We supply and set up cleaning equipment for beach resorts and seaside towns. For each customer we map the beach and set routes, depth and speed. We need a beach cleaning robot that works unattended early in the morning, takes litter out of the top layer of dry sand and leaves the sand behind.

It reaches the beach through narrow gates and works in salt air, rain and blown sand. Between passes it waits away from any socket and must stay reachable by radio. Staff empty it without tools. Our technicians must be able to exchange any electronic unit at the beach with hand tools. Walkers are about, so an emergency stop must be in reach at every corner, and the robot must stop when its front touches someone. Our chargers give 48 V DC at 30 A.

| Need | Target or limit |
|---|---|
| Volume | 60 a year |
| Cost to build | 25,000 euros at most |
| Size in any working position | 2,000 long, 1,300 wide, 1,200 mm high at most |
| Empty mass | 400 kg at most |
| Mean ground pressure, loaded | 25 kPa at most |
| Area cleaned | 2,500 m² an hour |
| Cleaning depth | adjustable, surface to 50 mm |
| Litter | 15 to 70 mm across |
| Litter held | 30 kg and 30 litres |
| Working load | 600 N of sand drag, 20 kg of sand aboard |
| Slope while cleaning | 1 in 10 |
| Clearance when travelling | 50 mm |
| Running time | 2.5 hours |

## Design

**1. What the sand asks for**

At the limits the robot weighs 400 kg and carries 30 kg of litter and 20 kg of sand: 450 kg, or 4,414 N. On a slope of 1 in 10 it needs 439 N to climb, 600 N for the drag and about 441 N to roll, if rolling takes a tenth of the weight. That is 1,480 N of pull.

**2. Tracks, because tyres sink**

Four tyres with contact patches of 150 x 150 mm would press with 4,414 / 90,000 = 49 kPa. Two rubber tracks, 148 wide with 780 on the ground, press with 19 kPa. The middle two of each track's four road wheels share a bogie.

The sprocket moves the track 9 x 60 = 540 mm a turn. At 120 rpm that is 1.08 m/s.

**3. A 760 mm blade under the nose**

760 mm at 1.08 m/s sweeps 2,955 m² an hour; 600 mm would sweep only 2,330. The blade hangs on two arms that swing about the sieve's lower axis. On hard ground it rides up and lies on the surface. In sand its weight and the drag pull it down to a stop.

Two soft M4 bolts protect it. They hold about 2 x 0.6 x 400 x 8.8 = 4.2 kN at 24 mm from the blade's pivot. The edge lies 29 mm below that pivot, so they shear at about 3.5 kN of drag and the blade folds back.

A blade alone would push a heap ahead of itself. A rotor with polyurethane tines throws the cut up an apron. Its tips run at 1.9 m/s, faster than the robot, and fold over stones.

**4. A cleated mesh belt instead of a shaking screen**

The path to the bin rises 16°. On a plain screen a smooth bottle can roll back. I take a bought stainless mesh belt with 9.5 mm openings and cleats 12 high. Bars under the cleats ride over 4 mm waves on two HDPE rails and shake the mesh. At 0.5 m/s the sand has 641 / 500 = 1.3 s to fall through. The belt ends about 29 mm past the bin's front, so it can run slowly and still drop its load inside.

**5. One lift for the whole head**

Blade, rotor, sieve and hood form one head, on a pivot 560 mm up in the chassis. It turns from 2.5° down to 10° up, which takes the hanging edge from 59 mm deep to 67 mm clear. Slotted links let the head ride up over a ridge without pushing the actuator back.

**6. What each drive needs and gets**

- **Tracks:** 1,480 N at a radius of 86 mm is 64 N m a side. A 1 kW motor on a 25:1 worm reducer gives 64 N m rated and 150 peak. The sprocket shaft has its own two 6206 bearings, so track tension bypasses the reducer. At peak the pull bends its overhang with 1.75 kN x 40 mm, or 26 MPa. Track preload and the torque at its keyways come on top, and are to be worked out.
- **Lift:** the drag alone asks 600 x 0.60 / 0.32 = 1.1 kN. With the weights I estimate 2.6 kN, to be tested; the actuator gives 4 kN and its screw locks itself. When the shear bolts let go, it holds 3.5 x 0.60 / 0.32 + 1.5 = 8 kN. The 42 mm lift shaft then bends at its middle by up to 4 kN x 397 mm, or 218 MPa, below the 335 at which S355 yields.
- **Belt:** lifting 20 kg at 16° takes 54 N, and friction at 0.3 on sand and belt about 82 N. The motor gives 8 N m / 26.5 mm = 300 N.
- **Rotor:** 18 N m gives 200 N at the tine tips, through a 1:1 duplex chain and two flange bearings. The need is to be tested.
- **Camera:** pan and tilt come in the bought unit.

**7. A body without moulds**

A 30,000 euro mould would add 500 euros to each of a year's 60 robots. The body is therefore flat facets of 2 mm aluminium 5052, laser cut, bent, welded and powder coated. Facets need straight bends and open corners for the torch.

The load goes through a steel chassis: 6 mm side plates joined by square tube, welded, galvanised and powder coated against salt. Closed tubes need vent holes for the zinc. Wheels and shafts are turned, which needs no tooling of their own. The blade and track sprockets are 450 HB wear steel. Stainless serves where sand would rub a coating off: apron, rotor and belt shaft.

**8. A bin that slides out behind**

The bin is a slotted trough hung by two flanges. A spring plunger holds it at home and again 280 mm out, where two side grips are free for carrying. It holds 0.568 x 0.549 x 0.121 m = 38 litres, level with the brush on its front lip.

**9. Electrics behind a bulkhead**

The chargers settle 48 V. The socket takes their 30 A; whether their end voltage fills a LiFePO4 battery is a question to the buyer. A 100 Ah battery holds 4.8 kWh; four fifths of that at an estimated 1.5 kW lasts 2.56 hours. While parked, a 110 W solar panel on the lid helps feed the 25 W computer.

Battery and modules sit on one deck under the lid. Its bulkhead seals against the lid and keeps out the sand that the head throws up. The modules on its floor unscrew from above, the two junction boxes on its bulkhead from the front, with the nose cover off. The control box lifts out by four screws inside it, and its computer then unscrews from below.

The head's motor leads pass close to the head's pivot, where they mainly twist, and enter through a grommet in the bulkhead. The microphone's lead and three antenna leads each have their own hole in a sealing grommet in the roof.

Four stop buttons and a pressure-sensitive edge on the hood open a safety relay. It drops two contactors in series and the drivers' torque; without power the track brakes close.

**Made here**
- Laser cut and bent: body, bin, deck, track beams, forks.
- Laser cut: chassis and head plates, sprockets, levers.
- Sawn and drilled: rails, cross tubes, sliders, blade carrier.
- Turned: wheels, axles, shafts, hubs, housings.

**Bought**
- Rubber tracks, mesh belt, chains, bearings.
- Motors, reducers, actuator, gas springs.
- Battery, drivers, safety relay, camera, sensors, lamps.

**Order of assembly**
1. Weld, galvanise and coat the chassis; fit rivet nuts and bushes.
2. On each side fit bearing cartridge, reducer, sprocket and motor, then the track unit. Lay the track on with the idler drawn back, and tension it.
3. Build the head on the bench, pin it in, and add stops, lift shaft and actuator.
4. Lower the tub on to the rails, then the loaded deck and the battery.
5. Fit lid, gas springs, nose cover, latches and bin.

For service, the lid opens 55°, the track is adjusted by one threaded rod, and two jack screws outside the sieve's walls tension the belt.

**Check against the brief**
- **Volume:** met in method; no piece made here needs a mould.
- **Cost:** not costed; quotes and shop hours must be added up against the 25,000 euros before release. Flat sheet, turned parts and standard drives serve it.
- **Size:** met. Length is at most 1,760 of 2,000 mm with the head raised, width 1,149 of 1,300 over the bogies' bolt heads, height 1,045 of 1,200 at the camera's worst tilt.
- **Mass:** estimated at 300 to 345 kg; to be weighed.
- **Ground pressure:** met, 19 of 25 kPa mean at the mass limit.
- **Area:** missed for deep cuts. For shallow ones 2,955 m² an hour leaves 15% for turns and overlap, to be checked on mapped routes. If 20 kg of sand stays on the belt for the full 1.3 s, full speed allows a cut of only about 12 mm, with sand at 1,600 kg/m³; at 45 mm the rate falls to about 780 m² an hour. Real sifting is to be tested. Question to the buyer: may cuts deeper than 780 x 45 / 2,500 = 14 mm run below 2,500 m² an hour?
- **Depth:** met by the head's travel, 0 to 59 mm; that the blade digs itself in is to be tested.
- **Litter:** missed on hard ground and with the blade set to the surface; deeper in sand to be tested. At 50 mm deep the hood's lip leaves 80 mm. With no sand to push it, much litter will not climb the blade. The tines stand every 26 mm and leave 26 - 12 = 14 mm between them; every 36 mm they would leave 24, and pieces of 15 mm would slip through. But their tips pass 20 mm over the blade where it rides up and 54 where it hangs, so small pieces still slip under them. They must run closer to the blade; how close has to be worked out. Beyond the last tine 380 - 344 = 36 mm stay open at each end of the rotor, where pieces of 15 mm also slip through; one more tine at each end would leave 10, but needs shorter plugs in the tube's ends.
- **Litter held:** 38 litres level with the brush, but only 23 below the solid lip, so the volume is to be tested; to hold 30 by itself the lip must rise by 22 mm and still clear the belt; 30 kg is the bin's design load, also to be tested.
- **Working load:** met on the level, where the tracks need 45 of 64 N m and the belt 136 of 300 N; the lift estimate is to be tested.
- **Slope:** not shown. At 400 kg it takes all the rated torque, with rolling only guessed. That must be measured in dry sand; if it is higher, the tracks need stronger motors or a lower gear. Grip is to be tested.
- **Clearance:** met, about 66 mm for the 50 asked.
- **Running time:** missed at full drag and full speed; otherwise 2.56 hours calculated at 1.5 kW, to be tested. On the level, full drag at full speed takes (600 + 441) x 1.08 = 1.1 kW at the tracks alone, before losses, and would shorten it. Through reducers that pass on 80% and motors that pass on about 85% it is 1.65 kW, more than the 1.5 kW meant for everything: the battery must grow to the measured power x 2.5 h / 0.8, at a cost in mass, and the full deck must make room for it.
- **Salt, rain and sand:** coatings and seals are to be tested.
- **Reachable while parked:** not shown. The computer alone takes 25 x 24 = 600 Wh a day, 5.5 hours of full sun on the panel, and a full run leaves little in the battery. A radio that wakes a sleeping computer, or a larger panel, must be worked out; radio cover is to be tested on site.
- **Emptying and exchange of electronics:** met by a hand plunger and by screws, except for the battery: it weighs 42 kg and has no handles, so a way to lift it out must be found. Glued on, the solar panel and the three roof antennas could not be exchanged at the beach, so they are screwed on, through sealed holes.
- **Unattended routes:** computer, satellite receiver and sensors are drawn; the driving software is still missing.
- **Stops at every corner:** met for reach, 32 mm in from the sides. At 540 to 558 mm up they are under the 600 that ISO 13850 advises, and must move up unless the risk assessment justifies it.
- **Stop on touch:** missed from full speed. The edge is only 16 mm high, too little to stop in, and the camera and range sensors that should slow the robot first are not safety-rated. Tracks and tail have no contact guard. A foot or a child's hand also fits under the hood's lip to the rotor. Safety-rated scanners all round must slow the robot near people and stop tracks and head before anyone reaches them; a deeper contact edge across the whole front must yield further than the robot needs to stop from that slower speed, to be measured. The drive cover encloses both sprockets of the rotor's chain; if it ended below the upper one, a finger could reach in there. Round the lower one its band still stops 72 - 50 = 22 mm short of the side plate, and a finger fits in to the chain; the band must come within 4 mm of plate and bearing. Each site's risk assessment must cover what remains.

**Before this robot meets walkers**

The changes asked for in the check above are not yet in the model that follows. They, the open sums and tests, and the buyer's answers on area and charging hold up its release.

design.py (build123d, millimetres) builds the pieces and their assembly, and ends with product, the parts list, where each made piece names the folder of its shop programs. Its other words: bodies: what moves as one, the first standing still; joins: how the copies of a body hold; joints: a tree, each at 0 in the pose drawn; stops: copies that meet at the end of a range; loops: pins that close a linkage; couples: gears, screws, belts and cables; cables: drawn only; order: each copy with the way it comes from, and how far; show: about six seconds of the product at work; bends: pressed aside as the other moves; digs: goes into the ground; carries: the load of its use; yearly: how many are made in a year; spec: the ratings, loads, sizes and flows of such a product; drives: what moves each axis; tools: tool points with their payload. Part 1 of 6:

FILE: design.py
"""Tracked beach cleaning robot: x to its left, y to its tail, z up from the tips of the track lugs."""

import collections
import functools
import math

from build123d import *


SIDES = (1, -1)  # the robot's left, then its right
CLEAR = {3: 3.4, 4: 4.5, 5: 5.5, 6: 6.6, 8: 9, 10: 11, 12: 13.5, 16: 17.5}  # ISO 273
PITCH = {3: 0.5, 4: 0.7, 5: 0.8, 6: 1, 8: 1.25, 10: 1.5, 12: 1.75, 16: 2}  # ISO 261
LEAD_IN, SQUEEZED = 0.5, 0.8  # flat rubber keeps so much of its thickness
EDGE_BREAK, SHORT_EDGE = 0.3, 30  # brushed onto the cut edges of long blanks, and drawn where a hand meets them
GRIP, BUSH_GRIP = 0.02, 0.06  # interference of a bearing ring and of a bronze bush

# Shell
SKIN, SKIN_R, RELIEF = 2, 4, 1
HALF_WIDTH, NOSE_HALF, ROOF_HALF = 550, 270, 500
NOSE_Y, ROOF_Y, HINGE_Y, RIDGE_Y, TAIL_Y = -800, -583, -292, -180, 660
BELLY_Z, RIM_Z, ROOF_Z = 350, 614, 745
SWEEP = 15  # of the lamp panels
BEVEL, RIM_FLANGE, BELLY_FLANGE, RAIL_FLANGE, JOINT_FLANGE = 45, 22, 15, 67, 30
SEAL, SEAL_WIDTH, SEAL_SQUEEZE, LIP, TAIL_LIP, LID_GAP = 6, 19, 2.3, 12, 22, 3
LAND, LAND_Z = 18, RIM_Z + SEAL - SEAL_SQUEEZE  # strips inside the lips of lid and nose cover, which press on the seal
CREASE_Z, EAVE_Z = BELLY_Z + BEVEL, RIM_Z + SEAL + LIP
CORNER_Y = NOSE_Y + (HALF_WIDTH - NOSE_HALF) * math.tan(math.radians(SWEEP))
NOSE_SLOPE = (ROOF_Z - EAVE_Z) / (ROOF_Y - CORNER_Y)
NOSE_DROP = (CORNER_Y - NOSE_Y) * NOSE_SLOPE
LID_END_Z = RIM_Z + SEAL + TAIL_LIP
TUB_SCREW_X, TUB_SCREW_Y = 447, (-400, -130, 200, 500)
PANEL_SCREW_Y, PANEL_SCREW_Z = NOSE_Y + 19, (425, 520)
BEVEL_NOTCHES = {1: (116, 172, 18), -1: (124, 238, 26)}  # for the raised head: from and to along each lamp panel, and how far up its bevel
SKIRT_X, SKIRT_SPAN, SKIRT_H = 463, (-192, 610), 42

# Fittings of the shell: u runs along a lamp panel from its inner edge
DEPTH = {"Headlight": 48, "Range sensor": 36, "Stop button": 48, "button": 34, "Charge socket": 24, "Speaker": 45, "Vent fan": 30, "Display": 32, "stud": 14, "Box socket": 18}  # behind the panel
LAMP_U, LAMP_Z, LAMP_D, LAMP_THREAD = 140, 476, 135, 90
SENSOR_U, SENSOR_D, SENSOR_THREAD = 40, 58, 30
STOP_U, STOP_Z, STOP_THREAD, TAIL_STOP_X, TAIL_STOP_Z = 257, 558, 22, 518, 540
BUTTON_PITCH, BUTTON_Z, BUTTON_THREAD = 86, 480, 19
BUTTON_COLOURS = {"Red": "#e0202a plastic", "Green": "#1d6b58 plastic", "Blue": "#24579c plastic", "Silver": "stainless steel"}
CHARGE_X, CHARGE_Z, CHARGE_THREAD, TAIL_SENSOR_X = 330, 530, 36, 445
PORT_Y, PORT_Z, PORT_BODY_D, PORT_SCREW_R, PANEL_STUD, SPEAKER_D, VENT_D = 245, 485, 80, 50, 10, 125, 116
DISPLAY, DISPLAY_UP, DISPLAY_SCREWS, DISPLAY_RIM, DISPLAY_FLANGE, GASKET, PANE = (452, 94), 146, (244, 60), 24, 3, 1, 3
LATCH_Y, LATCH_Z, LATCH_RIVET_Z, KEEPER_Z, KEEPER_RIVET, LATCH_OPEN = (-396, -118, 402), 566, (580, 598), 623, 5.5, 60
HINGE_X, HINGE_LENGTH, HINGE_LEAF, HINGE_PIN_Z, HINGE_HOLE_Y, HINGE_HOLE_X = 243, 88, 24, ROOF_Z + 5, 16, (-30, 30)
HINGE_PACKER = (74, 18)  # under the fixed leaf, in a notch of the nose cover
HANDLE_Y, HANDLE_SPAN, LID_HANDLE = -200, 180, (20, 8, 16, 4)  # rise, bar, grip, thread
SOLAR, SOLAR_DOWN, SOLAR_STRINGS, SOLAR_PITCH, SOLAR_LEAD, SOLAR_STUD = (880, 770), 428, 6, 143, (-340, -372), 16
SOLAR_SCREWS = [(a * x, b * y) for x, y in ((434, 379), (434, 126), (145, 379)) for a in SIDES for b in SIDES]  # in the panel's rim, beside its cells
RIB_SCREW_X, RIB_SCREW_DOWN, ROOF_SCREWS, ROOF_SCREW_PITCH = 470, (155, 405, 655), (393, -380), 66
ROOF_LUG = (86, 20, 8)
RIB_X, RIB_SPAN, RIB_FLANGE, RIB_DEPTH, RIB_T = 417, (110, 700), 66, 45, 3
GAS_FOOT, GAS_DOWN, GAS_BELOW, GAS_X, LID_OPEN = (148, 372), 125, 30, 432.5, 55  # the springs carry the lid's weight from shut, so its handle only starts it
BALL_STUD, GAS_TUBE, GAS_ROD = (10, 12.5, 6, 11), (19, 320), (8, 320)  # DIN 71803: ball, its height, thread, its length; tube and rod: diameter, reach from the ball

# Roof gear
CAMERA_Y, CAMERA_PAN, CAMERA_FLANGE, CAMERA_SCREWS, CAMERA_LEAD_D = -478, 38, 160, 124, 40
DAMPER_H, CAMERA_FLANGE_T, CAMERA_NECK_Z, CAMERA_TILT_Z = 18, 7, 90, 177
NECK_D, BARREL_HALF, BARREL_D, POD_X, POD_D, POD_FRONT, POD_BACK = 131, 66, 132, 116, 88, -86, 82
CAMERA_POCKETS = ((62, 112), (35.5, CAMERA_TILT_Z + 53))  # y and z of the screw pockets on each side of its seam
DOUBLER, DOUBLER_T = (300, 180), 3
FIN_AT, MIC_AT, MIC_LEAD, ROOF_GROMMET_AT, ROOF_GROMMET_D = (-203, -480), (-298, -470), (0, 48, 30), (57, -355), 20
ROOF_LEAD_D, ROOF_LEADS = 2.8, (-6, -2, 2, 6)  # each lead has its own hole in the grommet
PUCK, PUCKS = (36, 46, 14), ((-120, -520), (-128, -410), (-165, -345))

# Chassis
TUBE, TUBE_WALL, TUBE_R, PLATE, SPINE_H, VENT_HOLE = 40, 3, 6, 6, 20, 12  # the vents let the zinc bath in and out
CHASSIS_X = 414  # inner face of the chassis plates
RAIL_SPAN, CROSS_Y, DECK_T = (-440, 600), (-60, 285, 570), 3
CROSS_Z, DECK_Z = BELLY_Z + TUBE / 2, BELLY_Z + TUBE
BOW_Y, BOW_Z, BOW_WALL, BOW_R = -315, ROOF_Z - SKIN - TUBE / 2, 2, 4
MOUNT_Y, MOUNT_Z, MOUNT_BOLT, MOUNT = (-190, 285), 128, 38, (110, 40, 25)
FOOT_Z, SILL_END, RIVET_NUT = 100, 590, {5: (7, 12), 6: (9, 14)}  # rivet nut: hole, length
TRAY, TRAY_FRONT, GUTTER = (116, 14), -560, (800, 28, 16)
TOW_EYE, TOW_EYE_T = (30, 26, 19, 22), 8  # length in the rail, reach beyond it, radius, hole

# Tracks: points are (y, z)
TRACK_X, TRACK_WIDTH, LINKS, CARCASS, LUG, HORN = 500, 148, 40, 12, 13, 18
SPROCKET, SPROCKET_R, SPROCKET_TEETH, SPROCKET_T, TOOTH_H = (535, 180), 80, 9, 12, 11
WHEEL_D, WHEEL_WIDTH, WHEEL_GAP, WHEEL_WAIST, ROLLER_D = 120, 90, 44, 46, 84
WHEEL_Z = LUG + CARCASS + WHEEL_D / 2
WHEEL_Y = tuple(-320 + 260 * k for k in range(4))
RUN_Z = SPROCKET[1] + SPROCKET_R
BOGIE, BOGIE_ARM, BOGIE_SWING = ((WHEEL_Y[1] + WHEEL_Y[2]) / 2, 127), (WHEEL_Y[2] - WHEEL_Y[1]) / 2, 2
IDLER, IDLER_TRAVEL = (-372, 205), 35  # drawn back so far, the idler lets the track's horns pass
ROLLER = (BOGIE[0], (RUN_Z + IDLER[1] + WHEEL_D / 2 - ROLLER_D) / 2)
BEAM_T, BEAM_INSIDE, BEAM_TOP, BEAM_SKIRT, BEAM_SPAN, BOGIE_INSIDE = 5, 100, 165, 103, (-285, 435), 114
FORK_Y, FORK_SPAN, SLIDER, SLIDER_LENGTH, GUIDE_LENGTH, GUIDE_WALL, LUG_Y, LUG_T = -300, (167, 229), 30, 150, 120, 4, -80, 10
GUIDE_Y = FORK_Y + IDLER_TRAVEL + GUIDE_LENGTH / 2
SLIDER_Z, TENSION_ROD = BEAM_TOP + TUBE / 2, 150
AXLE_D, WHEEL_BEARING, BEARING_IN, AXLE_TAP, CAP_D = 20, (20, 47, 14), 27, 24, 32  # 6204
DRIVE_BEARING, DRIVE_BEARING_X, SHAFT_SEAL, SHAFT_SEAL_X = (30, 62, 16), (424, 452), (40, 62, 7), 470  # 6206
CIRCLIP, CIRCLIP_GROOVE = (35.6, 28.6, 1.5), 1.6  # DIN 471 for 30
HOUSING_END, HOUSING_FLANGE, HUB_FLANGE, HUB_END, HUB_BOLT_R, END_WASHER = 478, 12, 12, 520, 35, (44, 12.5, 5)
REDUCER_WIDTH, REDUCER_HOLLOW, REDUCER_BORE, REDUCER_SPIGOT, REDUCER_BOLT_R, WORM_OFFSET, REDUCER_TOP, TRACK_RATIO = 103, 112, 25, 80, 47.5, 63, 100, 25  # NMRV063
HUB_BORE, DRIVE_KEY, KEY_DEPTH = DRIVE_BEARING[0], (8, 3.3), 4  # DIN 6885: width, depth in the hub; depth in the shaft
REDUCER_X = CHASSIS_X - REDUCER_WIDTH / 2
MOTOR_SIDE, MOTOR_LENGTH, MOTOR_BOLT, MOTOR_SOCKET = 86, 200, 35, 18

# Roller chains, ISO 606, each on two equal sprockets
Chain = collections.namedtuple("Chain", "pitch roller inside plate_h plate_t rows teeth links")
ROTOR_CHAIN = Chain(9.525, 6.35, 5.72, 8.2, 2.3, (-5.12, 5.12), 24, 86)  # 06B-2
SIEVE_CHAIN = Chain(12.7, 8.51, 7.75, 11.8, 3, (0,), 13, 114)  # 08B-1

# Head
HEAD_X, HEAD_PIVOT = 400, (-200, 560)  # HEAD_X: inner face of its side plates
HEAD_RANGE, WORKING_ANGLE = (-2.5, 10), -1  # the blade from 60 deep to 67 clear; at work 45 deep, with the hood's lip 86 over the sand
HEAD_EYE, HEAD_WAIST = (*HEAD_PIVOT, 38), (-500, 425, -40)  # the side plates' upper edge runs between these circles
HEAD_WINDOWS = (((-435, 335, 16), (-375, 385, 16), (-275, 465, 12)), ((-422, 205, 16), (-372, 286, 16), (-415, 270, 16)))
HEAD_STOP, HEAD_STOP_REACH, STOP_BLOCK, STOP_BLOCK_PITCH = 11, 232, (45, 20, 20), 24  # pushed up by so many degrees, that edge meets a block on each chassis plate
ROTOR, ROTOR_D, ROTOR_TUBE, ROTOR_WALL, ROTOR_HALF, DISC_D, DISC_T = (-793, 107), 180, 40, 3, 380, 150, 3
TINES, TINE_D, TINE_PITCH, TINE_TWIST, TINE_RING = 27, 12, 26, 40, (22, 11.7, 1)
JOURNAL, FLANGE_BEARING, FLANGE_BOLTS, FLANGE_T, INSERT_SPAN, INSERT_SCREW = 25, 95, 70, 14, (2, 36), 31.5  # UCF205
HOOD = ((-902, 98), (-866, 192), (-790, 223), (-750, 212), (-728, 232))
HOOD_LIP_HALF, HOOD_SCREW_X, HOOD_SCREW_PITCH, HOOD_SCREW_BACK = 385, 390, 36, 38
BRACKET_SCREW_PITCH, BRACKET_SCREW_IN = 18, 12
HOOD_BRACKET = (76, 18, 20)  # reach from the crease, depth, thickness
HOOD_HOLE = (260, 70, 5)  # x, back from the crease, diameter
EDGE, EDGE_SCREW_X, EDGE_ELBOW, CONDUIT_D = (24, 16), (-330, -110, 110, 330), 413, 10
BLADE_TIP, BLADE_ANGLE, BLADE, BLADE_CORNER, BLADE_T, BLADE_BEVEL, BLADE_SINK = (-740, -36), 33, (760, 95), (20, 22), 5, 25, 13.5
CARRIER, CARRIER_R, BLADE_SCREW_X, BLADE_SCREW_UP = (40, 16), 0.5, (-340, -170, 0, 170, 340), 56
CARRIER_PIVOT_UP, SHEAR_ARM, SHEAR_EAR = 66, 24, (20, 5)  # two soft M4 bolts shear at 3.5 kN of drag, and the blade folds back
ARM_X, ARM_FORK, FORK_MOUTH = 386, (85, 55), 38  # the blade's arms swing about the belt's nose; radius and angle of the spacer that stops them; way their forks open
APRON_SPAN, APRON_HALF, APRON_WING, APRON_LIP, APRON_T = (82, 272), (384, 254), (40, 100), (246, 25), 1.5  # up the blade, half width and height of its wings, at its foot and its top; its lip
APRON_BAR, APRON_BAR_UP, APRON_BAR_PITCH, APRON_SCREW_X = (30, 20), 185, 16, (-270, -90, 90, 270)
DRIVE_ANGLE, DRIVE_X, DRIVE_HUB, DRIVE_SCREW = 36, 457, (56, 19), 12  # the rotor's chain: its slope and its middle; its sprockets' hub and set screw, out from there
COVER_X, COVER_R, COVER_BAND, COVER_TOP, COVER_BOTTOM, COVER_CUP, COVER_FOOT, COVER_TAB = -480, 48, 50, 122, 142, (266, 59), 44, 22  # COVER_CUP: from there up the chain it is only so deep, to clear the motor cup
GEARBOX_D, GEARBOX_SPIGOT, GEARBOX_BOLT_R, GEARBOX_SHAFT, GEARBOX_SHAFT_LENGTH = 60, 40, 26, 14, 40  # face of a size 60 planetary gearbox
GEARBOX_LENGTH, ROTOR_MOTOR_LENGTH, MOTOR_KEY = 72, 135, (5, 2.3)  # DIN 6885
CUP_D, CUP_FLANGE_D, CUP_FLANGE, CUP_DEPTH, CUP_END, CUP_BOLT_R = 72, 104, 10, 30, 5, 44
CUP_BOLT_ANGLES, CUP_SLIDE = (60, 120, 240, 300), (-2, 8)  # from the line of the chain; the cup's travel along it, to fit the chain and to take up its wear
CROSS_SHAFT, CROSS_SHAFT_D, COLLAR, COLLAR_X, STAY_X, STAY_T = (-641, 230), 25, (38, 24), (356, 396), -12, 6
BAR_D, LIFT_BAR, TIE_BAR, SHAFT_COLLAR = 32, (-465, 285), (-320, 390), (50, 16)  # DIN 705
BUSH, BUSH_FLANGE, SLEEVE = (20, 25, 7.5), (36, 7), 17  # bore, outside, length; flange; length of the sleeve that it turns on
PIN_BUSH, BAR_BUSH, BOGIE_BUSH = (12, 14, 8, 20, 1), (32, 36, 8, 46, 2), (20, 23, 5, 30, 1.5)  # ISO 3547 flanged bushes

# Sieve belt
SIEVE_TAIL, SIEVE_ANGLE, SIEVE_HALF, SIEVE_WALL_T, CHAIN_X = (-475, 66), 16, 285, 5, 270  # at full depth the cleats pass 10 over the floor; the belt ends over the bin
MESH_R, WIRE_D, LONG_WIRE, LONG_WIRE_PITCH, CLEATS, CLEAT = 32.5, 3.2, (2, 4), 65, 19, (500, 6, 12)  # MESH_R: outside of the mesh round a sprocket
RAPPER, WAVES, WAVE_LINKS, WAVE_H = (5, 300), 14, 3, 4  # a bar under each cleat rides over the waves of the shaker rails
TAKE_UP, JACK_X, JACK_TAB = (-20, 3), 313, (52, 32, 40)  # travel of the idlers' axle up the belt, for 2.8% of chain stretch; the tab for its screw: how far ahead, width, reach
CHAIN_COVER, CHAIN_COVER_OVER, CHAIN_COVER_BOLTS, CHAIN_COVER_BOLT_OUT = ((256, 38), (SIEVE_HALF, 67), (SIEVE_HALF, 88)), 25, (-300, -100, 100, 300), 79  # its section (x, out), and its reach past each sprocket
UPPER_SPACERS, SPACER_D, TIE_PITCH, TIE_D = ((-470, 215), (-317, 323)), 30, 210, 20
RUNNER_X, RUNNER_H, RUNNER_T, SHAKER_T, SHAKER_FOOT, SHAKER_BOLTS = 125, 36, 5, 10, -4, [(run, 6) for run in (-175, -35, 35, 175)]
BELT_SHAFT_D, BELT_KEY, BELT_KEY_DEPTH, BELT_KEY_LENGTH, BELT_HUB, BELT_SCREW = 20, (6, 2.8), 3.5, 25, (37, 24), 14  # DIN 6885
OVAL_BEARING, OVAL_BOLTS, OVAL_T, OVAL_SPAN, OVAL_SCREW = (113, 60), 90, 12, (2, 33), 29  # UCFL204
WORM_BOX, WORM_BOX_OFFSET, WORM_BOX_HOLLOW, WORM_BOX_BORE, WORM_BOX_SPIGOT, WORM_BOX_BOLT_R, BELT_MOTOR_END = (100, 121, 71), 40, 78, 18, 60, 37.5, 180  # NMRV040
IDLER_RING, IDLER_AXLE_D, IDLER_AXLE_HALF, IDLER_SPACER_D = (15, 12), 18, 323, 19  # bore and width of an idler sprocket's bearing

LIFT_SHAFT, LIFT_SHAFT_D, LIFT_LEVER, LEVER_T, ACTUATOR_FOOT, CLEVIS = (-410, 600), 42, 130, 10, (-125, 405), 25
LINK_X, LINK_T, LINK_FLOAT = 204, 8, 30  # the head hangs on the ends of the links' slots, and can ride up 50 over a ridge
ACTUATOR_TUBE, ACTUATOR_ROD, ACTUATOR_BODY, PIN_HOLE = 38, 22, 200, 12.1

BIN_HALF, BIN_SPAN, BIN_FLOOR, BIN_LIP, BIN_TOP, BIN_FLANGE, BIN_END_T = 286, (145, 700), 88, 165, 336, 23, 3
BIN_SLOT, BIN_SLOT_PITCH, BIN_SLOT_COUNT = (110, 5), (130, 20), (4, 25)
BIN_NOTCH = 80  # its sides are cut back so far for the sieve's walls, which swing down past the lip as the head rises
BRUSH, BRISTLES, BRUSH_BOLT_X, BRUSH_BOLT_DOWN = (490, 8, 10, 25), (1.5, 7, 36), (-200, 0, 200), 14  # holder: length, width, height, flange; bristles: thickness, depth in it, trim
BIN_RAIL_T, BIN_RAIL_X, BIN_RAIL_SPAN, BIN_RAIL_TOP, RAIL_LIP_SPAN, RAIL_LIP_Z = 3, (290, 316), (208, 655), 378, (230, 615), 339
BIN_HANDLE, BIN_HANDLE_Z, GRIP_AT, GRIP_POCKET, GRIP_FLANGE, GRIP_RIVETS = (60, 20, 20, 8), 280, (430, 250), (112, 44, 34), (140, 64), (127, 44)
BIN_PIN, PLUNGER, PLUNGER_X, PLUNGER_BOSS = (635, 302), (20, 10, 10), 298, (49, 36, 12)  # plunger: thread, pin, stroke
CATCH, CATCH_T, BIN_TRAVEL, BIN_STOP = (40, 8), 8, 560, 280  # a second catch stops the bin so far out, with its grips clear of the tail

# Deck
DECK_HALF, DECK_SPAN, GROMMET_D, GROMMETS = 412, (-92, 630), 60, ((345, 530), (-345, 530))
BULKHEAD_WING, EDGE_SEAL, EDGE_SEAL_SQUEEZE = (521, 620), (12, 7, 6), 1.8  # edge seal: width, height over the edge, grip on it
DECK_TOP, DECK_SCREW_X = DECK_Z + DECK_T, 385
BATTERY, BATTERY_Y, STRAP_X, STRAP_WIDTH, PAD_T, PAD_SQUEEZE = (520, 270, 220), (CROSS_Y[0] + CROSS_Y[1]) / 2, 130, 40, 6, 2
CHOCK, CHOCK_SCREW = (26, 120, 30), (17, 45)
BOX, BOX_Y, BOX_FLANGE, BOX_FEET, ISOLATOR = (340, 200, 90), 508, 18, (300, 176), (20, 20)
BOX_Z = DECK_TOP + ISOLATOR[1]
BOX_SOCKETS, BOX_SOCKET_Z, BOX_SOCKET_H = {"supply": -140, "CAN": -100, "right": -60, "left": -20, "rear": 20, "safety": 60, "camera": 140}, 50, 10
COAX_X, COAX_PITCH, BOX_LEVEL = 100, (22, 26), BOX_Z + BOX_SOCKET_Z
BOARD, BOARD_T, BOARD_AT, BOARD_HOLES, STANDOFF = (150, 100), 1.6, (-62, 38), ((-70, -45), (70, -45), (-70, 45), (70, 45), (-8, -28), (0, 45)), 10
BOARD_PLUGS = {"supply": (-56, -42), "CAN": (-41, -42), "right": (-20, -42), "left": (8, -42), "rear": (37, -42), "safety": (58, -8), "computer": (48, 42)}
PLUG_H, SOCKET_D, SOCKET_H, MODULE_FOOT, CLINCH_HOLE = 10, 14, 8, 4, 5.4
# size, places, half spacing of its two M4 fixings, finish, grams, what it is, its sockets
Module = collections.namedtuple("Module", "size places fixing finish grams what sockets")
EIGHT_WAYS = [(x, y) for y in (17, -17) for x in (-45, -15, 15, 45)]
DECK_MODULES = {
    "Main fuse": Module((40, 96, 36), [(342, 5)], (0, 38), "black plastic", 160, "ANL fuse 125 A 80 V in covered holder", [(0, -22), (0, 22), (0, 4)]),
    "Isolator": Module((68, 68, 56), [(342, 99)], (25, -25), "#c0281e plastic", 300, "IP66 battery isolator switch 275 A 48 V", [(-18, -10), (18, -10), (18, 18)]),
    "Contactor": Module((66, 66, 70), [(342, 170), (342, 242)], (24, 0), "black plastic", 430, "sealed DC contactor 150 A, coil 24 V, with mirror contact", [(-18, -20), (18, -20), (-18, 20)]),
    "Precharge resistor": Module((24, 76, 20), [(394, 206)], (0, 30), "aluminium", 60, "aluminium-clad resistor 47 ohm 50 W, potted", [(0, -14), (0, 14)]),
    "Distribution block": Module((124, 70, 36), [(342, 375)], (54, 0), "black plastic", 460, "IP65 fused distribution block 150 A, 5 switched and 2 permanent ways, with minus bar", [(x, y) for y in (-22, 22) for x in range(-50, 51, 20)]),
    "Track driver": Module((100, 170, 52), [(252, 500), (-252, 500)], (40, 30), "black anodised aluminium", 950, "IP65 BLDC servo driver 48 V 30 A, 70 A peak, CAN, brake output, safe torque off input", [(0, -74), (-30, -74), (30, -74), (-15, 74), (15, 74), (-38, 74)]),
    "Aux driver": Module((90, 124, 40), [(-342, 35), (-342, 180)], (35, 20), "black anodised aluminium", 420, "IP65 BLDC driver 48 V 15 A, 30 A peak, CAN, safe torque off input", [(-32, 51), (32, 51), (32, -51), (-15, -51), (0, 51)]),
    "Converter": Module((110, 74, 36), [(-342, 362)], (45, 27), "aluminium", 620, "IP67 DC-DC converter 48 V to 24 V 15 A, fused, with remote on/off input and low-voltage cut-off", [(0, 26), (30, -26)]),
    "Solar controller": Module((100, 56, 40), [(-205, 345)], (40, -18), "#2456a6 paint", 380, "IP67 MPPT boost charge controller 18 V to 48 V 150 W", [(30, 17), (-30, -17)]),
    "Charge breaker": Module((90, 64, 50), [(-322, 285)], (38, 26), "grey plastic", 380, "IP65 DC circuit breaker 80 V, three linked poles 10, 10 and 32 A, with blocking diode 40 A", [(x, y) for y in (-11, 11) for x in (-22, 0, 22)]),
    "Junction box": Module((130, 70, 36), [(205, 345)], (55, 0), "grey plastic", 220, "IP67 junction box with eight keyed sockets", EIGHT_WAYS),
    "Safety relay": Module((146, 44, 26), [(0, 320)], (64, 8), "#e8c31a plastic", 350, "IP67 two-channel safety controller 24 V: safety edge input, manual reset, pulse-tested outputs with contactor feedback", [(x, 0) for x in range(-48, 49, 16)]),
}
BOX_MODULES = {
    "Navigation computer": Module((106, 94, 40), [(88, 42)], (43, 37), "black anodised aluminium", 750, "fanless navigation computer 24 V 25 W with inertial sensor, audio and PoE", [(-20, 36), (-20, -36), (35, -36)]),
    "RTK receiver": Module((80, 44, 24), [(95, -40)], (32, 14), "aluminium", 140, "RTK satellite receiver with 4G modem and radio, USB 5 V 3 W", [(5, 12), (-27, -12)]),
}
JUNCTION_X, JUNCTION_Z = 190, 500
BATTERY_POSTS = ((220, -90), (220, 90), (-220, -90))  # plus, minus, CAN


def polar(start, length, angle):
    return start[0] + length * math.cos(math.radians(angle)), start[1] + length * math.sin(math.radians(angle))


def bearing_of(a, b):
    return math.degrees(math.atan2(b[1] - a[1], b[0] - a[0]))


def pitch_radius(chain):
    return chain.pitch / 2 / math.sin(math.pi / chain.teeth)


def centres(chain):
    return (chain.links - chain.teeth) / 2 * chain.pitch


def on_blade(up, out=0):
    """A point (y, z), up the blade from its tip and out from its underside."""
    return polar(polar(BLADE_TIP, up, BLADE_ANGLE), out, BLADE_ANGLE + 90)


ROTOR_MOTOR = polar(ROTOR, centres(ROTOR_CHAIN), DRIVE_ANGLE)
SIEVE_HEAD = polar(SIEVE_TAIL, centres(SIEVE_CHAIN), SIEVE_ANGLE)
SPACERS = (polar(SIEVE_TAIL, *ARM_FORK), *UPPER_SPACERS)
BLADE_REACH = math.dist(SIEVE_TAIL, BLADE_TIP)
BLADE_FLOAT = bearing_of(BLADE_TIP, SIEVE_TAIL) - math.degrees(math.asin(SIEVE_TAIL[1] / BLADE_REACH))
BLADE_EDGE = polar(SIEVE_TAIL, BLADE_REACH, bearing_of(SIEVE_TAIL, BLADE_TIP) - BLADE_FLOAT)
LINK_PIN, ACTUATOR_PIN = polar(LIFT_SHAFT, LIFT_LEVER, 180), polar(LIFT_SHAFT, LIFT_LEVER, -90)
STOP_NORMAL = bearing_of(HEAD_EYE, HEAD_WAIST) - math.degrees(math.acos((HEAD_EYE[2] - HEAD_WAIST[2]) / math.dist(HEAD_PIVOT, HEAD_WAIST[:2]))) - HEAD_STOP
STOP_BLOCK_AT = polar(polar(HEAD_PIVOT, HEAD_EYE[2] + STOP_BLOCK[1] / 2, STOP_NORMAL), HEAD_STOP_REACH, STOP_NORMAL + 90)
STOP_BLOCK_SCREWS = [polar(STOP_BLOCK_AT, a * STOP_BLOCK_PITCH / 2, STOP_NORMAL + 90) for a in SIDES]
LINK_LENGTH, ACTUATOR_LENGTH = math.dist(LIFT_BAR, LINK_PIN), math.dist(ACTUATOR_FOOT, ACTUATOR_PIN)
LID_ANGLE = bearing_of((RIDGE_Y, ROOF_Z), (TAIL_Y, LID_END_Z))
GAS_PIN = polar(polar((RIDGE_Y, ROOF_Z), GAS_DOWN, LID_ANGLE), SKIN + GAS_BELOW, LID_ANGLE - 90)

X, Y, Z = Vector(1, 0, 0), Vector(0, 1, 0), Vector(0, 0, 1)
UP, DOWN = (Align.CENTER, Align.CENTER, Align.MIN), (Align.CENTER, Align.CENTER, Align.MAX)
CUT = Mode.SUBTRACT
NOSE_FACE = Plane((0, NOSE_Y, EAVE_Z - NOSE_DROP), X, (0, -NOSE_SLOPE, 1))
LID_FACE = Plane((0, RIDGE_Y, ROOF_Z), X, (0, -math.tan(math.radians(LID_ANGLE)), 1))


# ---------------------------------------------------------------- places


def facing(point, way):
    """A place whose z points along way."""
    return Location(Plane(point, z_dir=way))


def upright(point, way):
    """A place on a wall: z out of it, y up."""
    return Location(Plane(point, Z.cross(Vector(way)), way))


def side(x, point=(0, 0), turn=0):
    """A place for what is drawn in side view: its x along the robot's y, its z along the robot's x."""
    return Location(Plane((x, *point), Y, X)) * Rot(0, 0, turn)


def outward(s, x, point):
    """A place on a cross axis, x out from the middle on side s: z points outward, and a keyway on its x points up."""
    return Location(Plane((s * x, *point), Z, s * X))


def inward(s, x, point):
    return Location(Plane((s * x, *point), Z, -s * X))


def plate_at(s, x, t, point=(0, 0), turn=0):
    """The place of a plate, t thick, whose inner face is x out from the middle on side s."""
    return side(x if s > 0 else -x - t, point, turn)


def on_lamp_panel(s, u, z):
    x, y = polar((NOSE_HALF, NOSE_Y), u, SWEEP)
    return upright((s * x, y, z), (s * math.sin(math.radians(SWEEP)), -math.cos(math.radians(SWEEP)), 0))


def on_flank(s, y, z):
    return upright((s * HALF_WIDTH, y, z), s * X)


def behind(place, depth, x=0, y=0):
    """The place on the far face of a wall, looking away from it."""
    return place * Pos(x, y, -depth) * Rot(0, 180, 0)


def ring(radius, count, start=0):
    return [polar((0, 0), radius, start + 360 * k / count) for k in range(count)]


def corners(across, along):
    return [(a * across / 2, b * along / 2) for a in SIDES for b in SIDES]


# ---------------------------------------------------------------- features


def section(*points):
    """Half section to revolve about z, from corners (diameter, z) or (diameter, z, chamfer)."""
    spots, path = [Vector(p[0] / 2, 0, p[1]) for p in points], []
    for k, (point, spot) in enumerate(zip(points, spots)):
        path += [spot + (spots[j % len(spots)] - spot).normalized() * point[2] for j in (k - 1, k + 1)] if len(point) > 2 else [spot]
    return Face(Wire.make_polygon(path))


def symmetric(*points):
    """An outline from its half on +x, given from the bottom up."""
    return Face(Wire.make_polygon([*points, *[(-x, y) for x, y in points[::-1]]]))


def wrap_edges(circles):
    """Straights and arcs of a band laid anticlockwise round circles (x, y, radius); a negative radius is a hollow."""
    leave = [bearing_of(a, b) - math.degrees(math.acos((a[2] - b[2]) / math.dist(a[:2], b[:2]))) for a, b in zip(circles, circles[1:] + circles[:1])]
    edges = []
    for k, circle in enumerate(circles):
        j = (k + 1) % len(circles)
        after, come, go = circles[j], leave[k], leave[j]
        edges.append(Edge.make_line(polar(circle, circle[2], come), polar(after, after[2], come)))
        turn = (go - come) % 360 - 360 * (after[2] < 0)
        if after[2]:
            edges.append(Edge.make_three_point_arc(*(polar(after, after[2], come + turn * f) for f in (0, 0.5, 1))))
    return edges


def wrap(*circles):
    return Face(Wire(wrap_edges(list(circles))))


def along_band(circles, count, shift=0):
    """Evenly spaced places round such a band: x along it, y into it."""
    edges, places = wrap_edges(list(circles)), []
    for k in range(count):
        run = (k + shift) * sum(e.length for e in edges) / count
        for edge in edges:
            if run <= edge.length:
                way = edge % (run / edge.length)
                places.append(Location(edge @ (run / edge.length), (0, 0, bearing_of((0, 0), (way.X, way.Y)))))
                break
            run -= edge.length
    return places


def pierce(d, places, depth=12):
    """Holes through a wall, each at a place on its face."""
    with Locations(*places):
        Cylinder(d / 2, 2 * depth, mode=CUT)


def tap(d, places, depth):
    """Blind tapped holes, each into the face at its place; the tap drill goes three pitches deeper."""
    core, floor = d - PITCH[d], depth + 3 * PITCH[d]
    hole = Solid.revolve(section((0, 0), (0, -floor - 0.3 * core), (core, -floor), (core, -depth), (d, -depth), (d, 0)), 360, Axis.Z)
    with Locations(*places):
        add(hole, mode=CUT)


def key_seat(shaft_d, width, depth, length, z):
    """DIN 6885 keyway on the x side of a shaft along z."""
    with BuildSketch(Plane.YZ.offset(shaft_d / 2 - depth)) as slot:
        with Locations((0, z)):
            SlotOverall(length, width, rotation=90)
    extrude(slot.sketch, amount=shaft_d, mode=CUT)


def keyed_bore(d, width, depth, length=400):
    """Bore along z with a DIN 6885 keyway on its x side."""
    Cylinder(d / 2, length, mode=CUT)
    Box(d / 2 + depth, width, length, align=(Align.MIN, Align.CENTER, Align.CENTER), mode=CUT)


def folded(facets, t, r, inside, meets=()):
    """Sheet, t thick, under facets given by their sharp corners; the metal lies toward the point inside.
    Each facet is bent, at radius r, from the first earlier one that shares an edge with it. Other shared edges,
    and those shared with the facets in meets, are corner seams."""
    rims = [[Vector(*p) for p in facet] for facet in (*facets, *meets)]
    normal = lambda rim: sum((a.cross(b) for a, b in zip(rim, rim[1:] + rim[:1])), Vector()).normalized()
    edges = lambda rim: list(zip(rim, rim[1:] + rim[:1]))

    def shared(one, other):
        for i, (a, b) in enumerate(edges(one)):
            way = (b - a).normalized()
            for j, (c, d) in enumerate(edges(other)):
                low, high = sorted(((c - a).dot(way), (d - a).dot(way)))
                if max((p - a).cross(way).length for p in (c, d)) < 0.01 and min(high, (b - a).length) - max(low, 0) > 1:
                    return i, j, (d - c).dot(way) > 0

    if normal(rims[0]).dot(Vector(*inside) - rims[0][0]) > 0:
        rims[0].reverse()
    setback, bends = [[0] * len(rim) for rim in rims], []
    for k in range(1, len(rims)):
        for n, parent in enumerate(j for j in range(min(k, len(facets))) if shared(rims[j], rims[k])):
            if n == 0 and shared(rims[parent], rims[k])[2]:
                rims[k].reverse()
            i, j, _ = shared(rims[parent], rims[k])
            a, b = edges(rims[parent])[i]
            up, way = normal(rims[parent]), (b - a).normalized()
            angle = math.atan2(normal(rims[k]).dot(way.cross(up)), normal(rims[k]).dot(up))
            bent = n == 0 and k < len(facets)
            setback[parent][i] = setback[k][j] = (r * bent + t * (angle > 0)) * math.tan(abs(angle) / 2) + 0.1 * (not bent)
            bends += [(parent, i, k, j, angle)] * bent
    flats, solids = [], []
    for rim, back in zip(rims[: len(facets)], setback):
        up, flat = normal(rim), []
        ways = [(b - a).normalized() for a, b in edges(rim)]
        for k, corner in enumerate(rim):
            flat.append(corner + (ways[k] * back[k - 1] - ways[k - 1] * back[k]) / ways[k - 1].cross(ways[k]).dot(up))
        flats.append(flat)
        solids.append(Solid.extrude(Face(Wire.make_polygon(flat)), up * -t))
    for parent, i, child, j, angle in bends:
        (a, b), up = edges(flats[parent])[i], normal(rims[parent])
        way = (b - a).normalized()
        low, high = sorted((p - a).dot(way) for p in edges(flats[child])[j])
        relief = [RELIEF * any(other[:2] == (parent, (i + n) % len(rims[parent])) for other in bends) for n in (-1, 1)]
        a, b = a + way * max(low, relief[0]), a + way * min(high, (b - a).length - relief[1])
        strip = Face(Wire.make_polygon([a, b, b - up * t, a - up * t]))
        solids.append(Solid.revolve(strip, math.degrees(abs(angle)), Axis(a - up * (r + t), way) if angle > 0 else Axis(a + up * r, -way)))
    return solids[0].fuse(*solids[1:], tol=1e-4).clean()


def cut_edges(sheet, shortest=SHORT_EDGE):
    """The edges that the laser leaves round both faces of a flat or bent sheet."""
    beside, flats = collections.defaultdict(list), sheet.faces().filter_by(GeomType.PLANE).sort_by(SortBy.AREA, reverse=True)
    for face in sheet.faces():
        for edge in face.edges():
            beside[edge].append(face)
    skins, found = [flats[0], next(f for f in flats if f.normal_at().dot(flats[0].normal_at()) < -0.9999)], ShapeList()
    for face in skins:
        for edge in face.edges():
            for other in (f for f in beside[edge] if f not in skins):
                if other.normal_at(edge @ 0.5).dot(face.normal_at(edge @ 0.5)) > 0.999:
                    skins.append(other)
                elif edge.length > shortest and not edge.is_closed:  # round holes and short edges are drawn square
                    found.append(edge)
    return found


def strip(points, x0, x1):
    """Facets across the robot, from x0 to x1, through points (y, z)."""
    return [[(x0, *a), (x1, *a), (x1, *b), (x0, *b)] for a, b in zip(points, points[1:])]


def flipped(facet, s):
    return [(s * x, y, z) for x, y, z in facet]


# ---------------------------------------------------------------- shell


def nose_point(x, inset, z):
    """A point over the line of the left lamp panel, moved inward by inset."""
    return x, NOSE_Y + (x - NOSE_HALF) * math.tan(math.radians(SWEEP)) + inset / math.cos(math.radians(SWEEP)), z


def front_corner(inset, z):
    return nose_point(HALF_WIDTH - inset, inset, z)


def tail_corner(inset, z):
    return HALF_WIDTH - inset, TAIL_Y - inset, z


def wall_facets(one, other, flange):
    """Wall, rim flange, bevel and belly flange between two corners of the tub."""
    levels = (((0, CREASE_Z), (0, RIM_Z)), ((0, RIM_Z), (RIM_FLANGE, RIM_Z)), ((0, CREASE_Z), (BEVEL, BELLY_Z)), ((BEVEL, BELLY_Z), (BEVEL + flange, BELLY_Z)))
    return [[one(*a), other(*a), other(*b), one(*b)] for a, b in levels]


def side_facets(s):
    """The belly flange is wide where it lies on the chassis rail, and narrow where the rotor's drive rises past it."""
    *facets, belly = wall_facets(front_corner, tail_corner, RAIL_FLANGE)
    narrow = front_corner(BEVEL + BELLY_FLANGE, BELLY_Z)
    belly[3:] = [(belly[2][0], RAIL_SPAN[0], BELLY_Z), (narrow[0], RAIL_SPAN[0] - 30, BELLY_Z), narrow]
    return [flipped(f, s) for f in (*facets, belly)]


def tail_facets():
    return wall_facets(tail_corner, lambda inset, z: flipped([tail_corner(inset, z)], -1)[0], BELLY_FLANGE)


def lamp_facets(s):
    low, high = Vector(nose_point(NOSE_HALF, 0, RIM_Z - NOSE_DROP)), Vector(front_corner(0, RIM_Z))
    run, back = (high - low).normalized(), Vector(*polar((0, 0), RIM_FLANGE, SWEEP + 90))
    a, b, inner = low + run * 12, high - run * 26, NOSE_HALF + 1
    top, foot = low.Z - 8, CREASE_Z + 8
    facets = [
        [nose_point(NOSE_HALF, 0, CREASE_Z), front_corner(0, CREASE_Z), high, low],
        [a, b, b + back, a + back],
        [nose_point(inner, 0, CREASE_Z), front_corner(0, CREASE_Z), front_corner(BEVEL, BELLY_Z), nose_point(inner, BEVEL, BELLY_Z)],
        [nose_point(inner, BEVEL, BELLY_Z), front_corner(BEVEL, BELLY_Z), front_corner(BEVEL + BELLY_FLANGE, BELLY_Z), nose_point(inner, BEVEL + BELLY_FLANGE, BELLY_Z)],
        [(NOSE_HALF, NOSE_Y, foot), (NOSE_HALF, NOSE_Y, top), (NOSE_HALF, NOSE_Y + JOINT_FLANGE, top), (NOSE_HALF, NOSE_Y + JOINT_FLANGE, foot)],
    ]
    return [flipped(f, s) for f in facets]


CABIN, PORT_STUDS = (0, 0, 500), ring(PORT_SCREW_R, 3, 90)
PANEL_SCREWS = {s: [outward(s, NOSE_HALF, (PANEL_SCREW_Y, z)) for z in PANEL_SCREW_Z] for s in SIDES}
LATCH_RIVETS = {s: [on_flank(s, y, z) for y in LATCH_Y for z in LATCH_RIVET_Z] for s in SIDES}
BUTTONS = [upright(((k - 1.5) * BUTTON_PITCH, NOSE_Y, BUTTON_Z), -Y) for k in range(4)]
TAIL_STOPS = [upright((s * TAIL_STOP_X, TAIL_Y, TAIL_STOP_Z), Y) for s in SIDES]
TAIL_SENSORS = [upright((s * TAIL_SENSOR_X, TAIL_Y, LAMP_Z), Y) for s in SIDES]
CHARGE_PLACE = upright((CHARGE_X, TAIL_Y, CHARGE_Z), Y)
DISPLAY_PLACE = Location(NOSE_FACE) * Pos(0, DISPLAY_UP)
DISPLAY_HOLES = [(a * DISPLAY_SCREWS[0], b * DISPLAY_SCREWS[1]) for a in (-1, 0, 1) for b in SIDES]
CAMERA_PLACE = Pos(0, CAMERA_Y, ROOF_Z)
SOLAR_PLACE = Location(LID_FACE) * Pos(0, SOLAR_DOWN)
RIB_SCREWS = [Location(LID_FACE) * Pos(s * RIB_SCREW_X, down) for s in SIDES for down in RIB_SCREW_DOWN]
ROOF_LUG_SCREWS = [Pos(s * ROOF_SCREWS[0] + a * ROOF_SCREW_PITCH / 2, ROOF_SCREWS[1], ROOF_Z) for s in SIDES for a in SIDES]


def keeper_rivets(ys):
    return [on_flank(s, y + a * KEEPER_RIVET, KEEPER_Z) for y in ys for s in SIDES for a in SIDES]


def hinge_holes(way):
    return [Pos(s * HINGE_X + x, HINGE_Y + way * HINGE_HOLE_Y, ROOF_Z) for s in SIDES for x in HINGE_HOLE_X]


def make_side_wall(s, brushed=True):
    with BuildPart() as wall:
        add(folded(side_facets(s), SKIN, SKIN_R, CABIN, lamp_facets(s) + tail_facets()))
        port = on_flank(s, PORT_Y, PORT_Z)
        pierce(PORT_BODY_D + 1, [port])
        pierce(CLEAR[4], [port * Pos(p) for p in PORT_STUDS])
        pierce(3.2, LATCH_RIVETS[s])
        pierce(CLEAR[6] + 0.4, [Pos(s * TUB_SCREW_X, y, BELLY_Z) for y in TUB_SCREW_Y])
        if brushed:
            chamfer(cut_edges(wall.part), EDGE_BREAK)
    return wall.part


def make_lamp_panel(s, brushed=True):
    start, end, high = BEVEL_NOTCHES[s]
    with BuildPart() as panel:
        add(folded(lamp_facets(s), SKIN, SKIN_R, CABIN, side_facets(s)))
        with BuildSketch(Plane(on_lamp_panel(s, (start + end) / 2, BELLY_Z) * Pos(0, 0, -BEVEL) * Rot(45, 0, 0))):
            RectangleRounded(end - start, 2 * high, 3)
        extrude(amount=BELLY_FLANGE, both=True, mode=CUT)
        pierce(LAMP_THREAD + 0.5, [on_lamp_panel(s, LAMP_U, LAMP_Z)], SKIN + 1)
        pierce(SENSOR_THREAD + 0.5, [on_lamp_panel(s, SENSOR_U, LAMP_Z)], SKIN + 1)
        pierce(STOP_THREAD + 0.3, [on_lamp_panel(s, STOP_U, STOP_Z)], SKIN + 1)  # IEC 60947-5-1
        pierce(CLEAR[6], PANEL_SCREWS[s], SKIN + 1)
        if brushed:
            straight = cut_edges(panel.part, shortest=0).filter_by(GeomType.LINE)
            chamfer([edge for edge in straight if edge.length > SHORT_EDGE or edge.center().Z < CREASE_Z], EDGE_BREAK)
    return panel.part


def make_centre_panel(brushed=True):
    top = RIM_Z - NOSE_DROP
    ear = [(NOSE_HALF, y, z) for y, z in ((NOSE_Y, CREASE_Z + 8), (NOSE_Y, top - 8), (NOSE_Y + JOINT_FLANGE, top - 8), (NOSE_Y + JOINT_FLANGE, CREASE_Z + 8))]
    facets = strip([(NOSE_Y, CREASE_Z), (NOSE_Y, top)], -NOSE_HALF, NOSE_HALF)
    facets += strip([(NOSE_Y, top), (NOSE_Y + RIM_FLANGE, top)], 4 - NOSE_HALF, NOSE_HALF - 4)
    facets += strip([(NOSE_Y, CREASE_Z), (NOSE_Y + BEVEL, BELLY_Z), (NOSE_Y + BEVEL + BELLY_FLANGE, BELLY_Z)], 1 - NOSE_HALF, NOSE_HALF - 1)
    with BuildPart() as panel:
        add(folded(facets + [flipped(ear, s) for s in SIDES], SKIN, SKIN_R, CABIN))
        pierce(BUTTON_THREAD + 0.3, BUTTONS)
        pierce(CLEAR[6], PANEL_SCREWS[1] + PANEL_SCREWS[-1], SKIN + 1)
        if brushed:
            chamfer(cut_edges(panel.part), EDGE_BREAK)
    return panel.part


def make_tail_panel(brushed=True):
    with BuildPart() as panel:
        add(folded(tail_facets(), SKIN, SKIN_R, CABIN, side_facets(1) + side_facets(-1)))
        pierce(STOP_THREAD + 0.3, TAIL_STOPS)
        pierce(CHARGE_THREAD + 0.5, [CHARGE_PLACE])
        pierce(SENSOR_THREAD + 0.5, TAIL_SENSORS)
        if brushed:
            chamfer(cut_edges(panel.part), EDGE_BREAK)
    return panel.part


WEB_Y = DECK_SPAN[0] - 1


def make_tub_web():
    """Shuts the gap between the bulkhead and the tub's wall."""
    wall, floor, rim, plate = HALF_WIDTH - SKIN, BELLY_Z + SKIN, RIM_Z - SKIN, CHASSIS_X + PLATE + 1
    bevel, lap, top = BEVEL - SKIN * (2 - math.sqrt(2)), DECK_HALF - 12, BULKHEAD_WING[1] + 10
    with BuildPart() as web:
        with BuildSketch() as sketch:
            Polygon((plate, floor), (wall - bevel, floor), (wall, floor + bevel), (wall, rim), (HALF_WIDTH - RIM_FLANGE - 2, rim), (HALF_WIDTH - RIM_FLANGE - 2, top), (lap, top), (lap, 480), (plate, 480), align=None)
            fillet([v for v in sketch.vertices() if v.X > wall - bevel - 1 and v.Y < top - 1 and not HALF_WIDTH - RIM_FLANGE - 3 < v.X < wall - 1], SKIN_R + 0.5)
        extrude(amount=SKIN)
    return web.part


def make_skirt(brushed=True):
    """Hangs from the tub's belly, outside the chassis rail."""
    with BuildPart() as skirt:
        with BuildSketch() as sketch:
            Rectangle(SKIRT_SPAN[1] - SKIRT_SPAN[0], SKIRT_H, align=(Align.MIN, Align.MAX))
            fillet(sketch.vertices().group_by(Axis.Y)[0], SKIN_R)
        extrude(amount=SKIN)
        if brushed:
            chamfer(cut_edges(skirt.part), EDGE_BREAK)
    return skirt.part


def lip_under(a, b):
    return [a, b, (*b[:2], b[2] - LIP - SEAL_SQUEEZE), (*a[:2], a[2] - LIP - SEAL_SQUEEZE)]

def make_nose_cover(brushed=True):
    seam = HINGE_Y - LID_GAP / 2
    brow, back, eave, corner = (ROOF_HALF, ROOF_Y, ROOF_Z), (ROOF_HALF, seam, ROOF_Z), (HALF_WIDTH, seam, EAVE_Z), front_corner(0, EAVE_Z)
    chin = (NOSE_HALF, NOSE_Y, EAVE_Z - NOSE_DROP)
    facets = [[brow, back, *flipped([back, brow], -1)], [brow, corner, chin, *flipped([chin, corner, brow], -1)], lip_under(chin, *flipped([chin], -1))]
    facets += [flipped(f, s) for s in SIDES for f in ([brow, back, eave, corner], lip_under(corner, eave), lip_under(chin, corner))]
    with BuildPart() as cover:
        add(folded(facets, SKIN, SKIN_R, CABIN))
        with Locations(DISPLAY_PLACE):
            Box(*DISPLAY, 3 * SKIN, mode=CUT)
        pierce(CLEAR[4], [DISPLAY_PLACE * Pos(p) for p in DISPLAY_HOLES])
        pierce(CAMERA_LEAD_D, [CAMERA_PLACE])
        pierce(CLEAR[6], [CAMERA_PLACE * Pos(p) for p in corners(CAMERA_SCREWS, CAMERA_SCREWS)])
        pierce(CLEAR[12], [Pos(*FIN_AT, ROOF_Z)])
        pierce(ROOF_GROMMET_D, [Pos(*ROOF_GROMMET_AT, ROOF_Z)])
        pierce(CLEAR[6], [Pos(*p, ROOF_Z) for p in (MIC_AT, *PUCKS)])
        pierce(CLEAR[5], ROOF_LUG_SCREWS)
        with Locations(*[(s * HINGE_X, HINGE_Y, ROOF_Z) for s in SIDES]):  # it slides out from under the hinges
            Box(HINGE_PACKER[0] + 2, 2 * HINGE_LEAF - 1, 3 * SKIN, mode=CUT)
        pierce(3.2, keeper_rivets(LATCH_Y[:1]), SKIN + 1)
        if brushed:
            chamfer(cut_edges(cover.part, shortest=0).filter_by(GeomType.LINE), EDGE_BREAK)
    return cover.part


def make_lid(brushed=True):
    seam, end_x = HINGE_Y + LID_GAP / 2, HALF_WIDTH - (HALF_WIDTH - ROOF_HALF) * (LID_END_Z - EAVE_Z) / (ROOF_Z - EAVE_Z)
    front, ridge, end = (ROOF_HALF, seam, ROOF_Z), (ROOF_HALF, RIDGE_Y, ROOF_Z), (end_x, TAIL_Y, LID_END_Z)
    eave, corner = (HALF_WIDTH, seam, EAVE_Z), tail_corner(0, EAVE_Z)
    heel = [end, corner, tail_corner(0, LAND_Z)]
    facets = [[ridge, end, *flipped([end, ridge], -1)], [front, ridge, *flipped([ridge, front], -1)]]
    facets += [flipped(f, s) for s in SIDES for f in ([front, ridge, end, corner, eave], lip_under(eave, corner))]
    with BuildPart() as lid:
        add(folded(facets + [heel + flipped(heel[::-1], -1)], SKIN, SKIN_R, CABIN))
        pierce(CLEAR[5], hinge_holes(1) + RIB_SCREWS)
        pierce(CLEAR[4], [Pos(s * HANDLE_SPAN / 2, HANDLE_Y, ROOF_Z) for s in SIDES])
        pierce(SOLAR_STUD + 0.5, [SOLAR_PLACE * Pos(SOLAR_LEAD)])
        pierce(CLEAR[4], [SOLAR_PLACE * Pos(p) for p in SOLAR_SCREWS])
        pierce(3.2, keeper_rivets(LATCH_Y[1:]), SKIN + 1)
        if brushed:
            chamfer(cut_edges(lid.part, shortest=0).filter_by(GeomType.LINE), EDGE_BREAK)
    return lid.part


def along_lip(a, b):
    """Length and places of a land along a lip's lower edge from a to b, on the robot's left or across its middle."""
    places = []
    for s in SIDES[: 1 + (a[0] != -b[0])]:
        start, end = (Vector(p) for p in flipped([a, b], s))
        run = (end - start).normalized()
        inside = Z.cross(run).normalized()
        inside *= math.copysign(1, inside.dot(-start))
        up = run.cross(inside)
        places.append(Location(Plane(start + (inside - up * (up.Z < 0)) * SKIN, run, up)))
    return math.dist(a, b), places


LAND_TAIL, LAND_SIDE, CHIN_Z, CORNER_MITRE = TAIL_Y - SKIN, HALF_WIDTH - SKIN - LAND, LAND_Z - NOSE_DROP, (90 - SWEEP) / 2
LAMP_LIP = Edge.make_line((NOSE_HALF, NOSE_Y, CHIN_Z), front_corner(0, LAND_Z))
LANDS = {
    "Lid land": along_lip((HALF_WIDTH, HINGE_Y + LID_GAP / 2, LAND_Z), (HALF_WIDTH, LAND_TAIL, LAND_Z)),
    "Tail land": along_lip((-LAND_SIDE, TAIL_Y, LAND_Z), (LAND_SIDE, TAIL_Y, LAND_Z)),
    "Nose land": along_lip((HALF_WIDTH, CORNER_Y + 3, LAND_Z), (HALF_WIDTH, HINGE_Y - LID_GAP / 2, LAND_Z)),
    "Lamp land": along_lip(tuple(LAMP_LIP @ 0.005), tuple(LAMP_LIP @ 0.99)),
    "Chin land": along_lip((1 - NOSE_HALF, NOSE_Y, CHIN_Z), (NOSE_HALF - 1, NOSE_Y, CHIN_Z)),
}


def make_land(name, mitre_start=0, mitre_end=0):
    length = LANDS[name][0]
    start, end = (LAND * math.tan(math.radians(angle)) for angle in (mitre_start, mitre_end))
    with BuildPart() as land:
        with BuildSketch():
            Polygon((0, 0), (length, 0), (length - end, LAND), (start, LAND), align=None)
        extrude(amount=SKIN)
    return land.part


def make_lid_rib(s):
    run = lambda a, b: [(a[0], RIB_SPAN[0], a[1]), (b[0], RIB_SPAN[0], b[1]), (b[0], RIB_SPAN[1], b[1]), (a[0], RIB_SPAN[1], a[1])]
    with BuildPart() as rib:
        add(folded([run((0, 0), (s * RIB_FLANGE, 0)), run((0, 0), (0, -RIB_DEPTH))], RIB_T, 4, (s * 10, RIB_SPAN[0], -10)))
        pierce(6.2, [facing((0, GAS_DOWN, -GAS_BELOW), X)])
        pierce(CLEAR[5], [Pos(s * (RIB_SCREW_X - RIB_X), down) for down in RIB_SCREW_DOWN])
        pierce(13, [Pos(x - s * RIB_X, SOLAR_DOWN + y) for x, y in SOLAR_SCREWS if s * x > RIB_X])  # the solar panel's nuts seal on the lid itself
    return rib.part


def make_camera_doubler():
    with BuildPart() as plate:
        with BuildSketch():
            RectangleRounded(*DOUBLER, 15)
            Circle(CAMERA_LEAD_D / 2, mode=CUT)
            with Locations(*[(x, y - CAMERA_Y) for x, y in PUCKS[:2]]):  # the antennas that stand over it
                Circle(CLEAR[6] / 2, mode=CUT)
            with GridLocations(CAMERA_SCREWS, CAMERA_SCREWS, 2, 2):
                Circle(CLEAR[6] / 2, mode=CUT)
        extrude(amount=DOUBLER_T)
    return plate.part


def make_hinge_packer():
    with BuildPart() as packer:
        with BuildSketch():
            with Locations((0, 2)):
                RectangleRounded(*HINGE_PACKER, 2)
            with Locations(*[(x, 0) for x in HINGE_HOLE_X]):
                Circle(CLEAR[5] / 2, mode=CUT)
        extrude(amount=SKIN)
    return packer.part


DISPLAY_OVERALL = (DISPLAY[0] + 2 * DISPLAY_RIM + 8, DISPLAY[1] + 2 * DISPLAY_RIM)


def make_display_sheet(t, opening):
    """The display's tinted pane, or with the opening its gasket."""
    with BuildPart() as sheet:
        with BuildSketch():
            RectangleRounded(*DISPLAY_OVERALL, 6)
            with Locations(*DISPLAY_HOLES):
                Circle(3, mode=CUT)
            if opening:
                RectangleRounded(*DISPLAY, 1, mode=CUT)
        extrude(amount=t)
    return sheet.part


# ---------------------------------------------------------------- chassis


def make_tube(length, nuts=(), d=6, wall=TUBE_WALL, high=TUBE, vented=False, radius=TUBE_R):
    """Tube along z, centred, with holes (x, z) for rivet nuts in its +y wall; a vented one has a hole at each end of its -y wall."""
    with BuildPart() as tube:
        with BuildSketch():
            RectangleRounded(TUBE, high, radius)
            RectangleRounded(TUBE - 2 * wall, high - 2 * wall, radius - wall, mode=CUT)
        extrude(amount=length / 2, both=True)
        if nuts:
            pierce(RIVET_NUT[d][0], [facing((x, high / 2, z), Y) for x, z in nuts], wall + 1)
        if vented:
            pierce(VENT_HOLE, [facing((0, -high / 2, a * (length / 2 - VENT_HOLE)), Y) for a in SIDES], wall + 1)
    return tube.part


def make_rail(s):
    middle = sum(RAIL_SPAN) / 2
    return make_tube(RAIL_SPAN[1] - RAIL_SPAN[0], [(s * (TUB_SCREW_X - CHASSIS_X - PLATE - TUBE / 2), middle - y) for y in TUB_SCREW_Y])


def make_cross_tube(*screw_x):
    return make_tube(2 * CHASSIS_X, [(0, s * x) for s in SIDES for x in screw_x], vented=True)


def make_roof_bow():
    return make_tube(2 * CHASSIS_X, [(HINGE_Y - HINGE_HOLE_Y - BOW_Y, s * HINGE_X + x) for s in SIDES for x in HINGE_HOLE_X], 5, BOW_WALL, vented=True, radius=BOW_R)


def make_cable_tray():
    """Keeps the nose's leads off the lift's levers; it hangs from the roof bow."""
    (width, high), back, top = TRAY, BOW_Y + TUBE / 2 - TUBE_R, BOW_Z - TUBE / 2
    with BuildPart() as tray:
        add(folded(u_facets(width / 2, [(TRAY_FRONT, top - high), (back, top - high)], [(back, top), (TRAY_FRONT, top)]), SKIN, SKIN, (0, BOW_Y, top)))
    return tray.part


def make_gutter():
    """On the roof bow's rear face, under the seam between nose cover and lid; it drains at both ends."""
    (length, width, high), front, floor = GUTTER, BOW_Y + TUBE / 2, BOW_Z - 7
    with BuildPart() as gutter:
        add(folded(strip([(front, floor), (front + width, floor), (front + width, floor + high)], -length / 2, length / 2), SKIN, SKIN, (0, front, ROOF_Z)))
    return gutter.part


def make_tow_eye():
    """Stands in the mouth of a rail, for towing, slinging and lashing."""
    (tongue, reach, radius, hole), half = TOW_EYE, TUBE / 2 - TUBE_WALL - 0.1
    with BuildPart() as eye:
        with BuildSketch():
            Rectangle(tongue, 2 * half, align=(Align.MAX, Align.CENTER))
            add(wrap((0, half, 0), (0, -half, 0), (reach, 0, radius)))
            with Locations((reach, 0)):
                Circle(hole / 2, mode=CUT)
        extrude(amount=TOW_EYE_T)
    return eye.part


LEG_LENGTH, SILL_LENGTH, SPINE_LENGTH = BELLY_Z - FOOT_Z - PLATE, SILL_END - MOUNT_Y[1] + TUBE / 2, CROSS_Y[1] - CROSS_Y[0] - TUBE
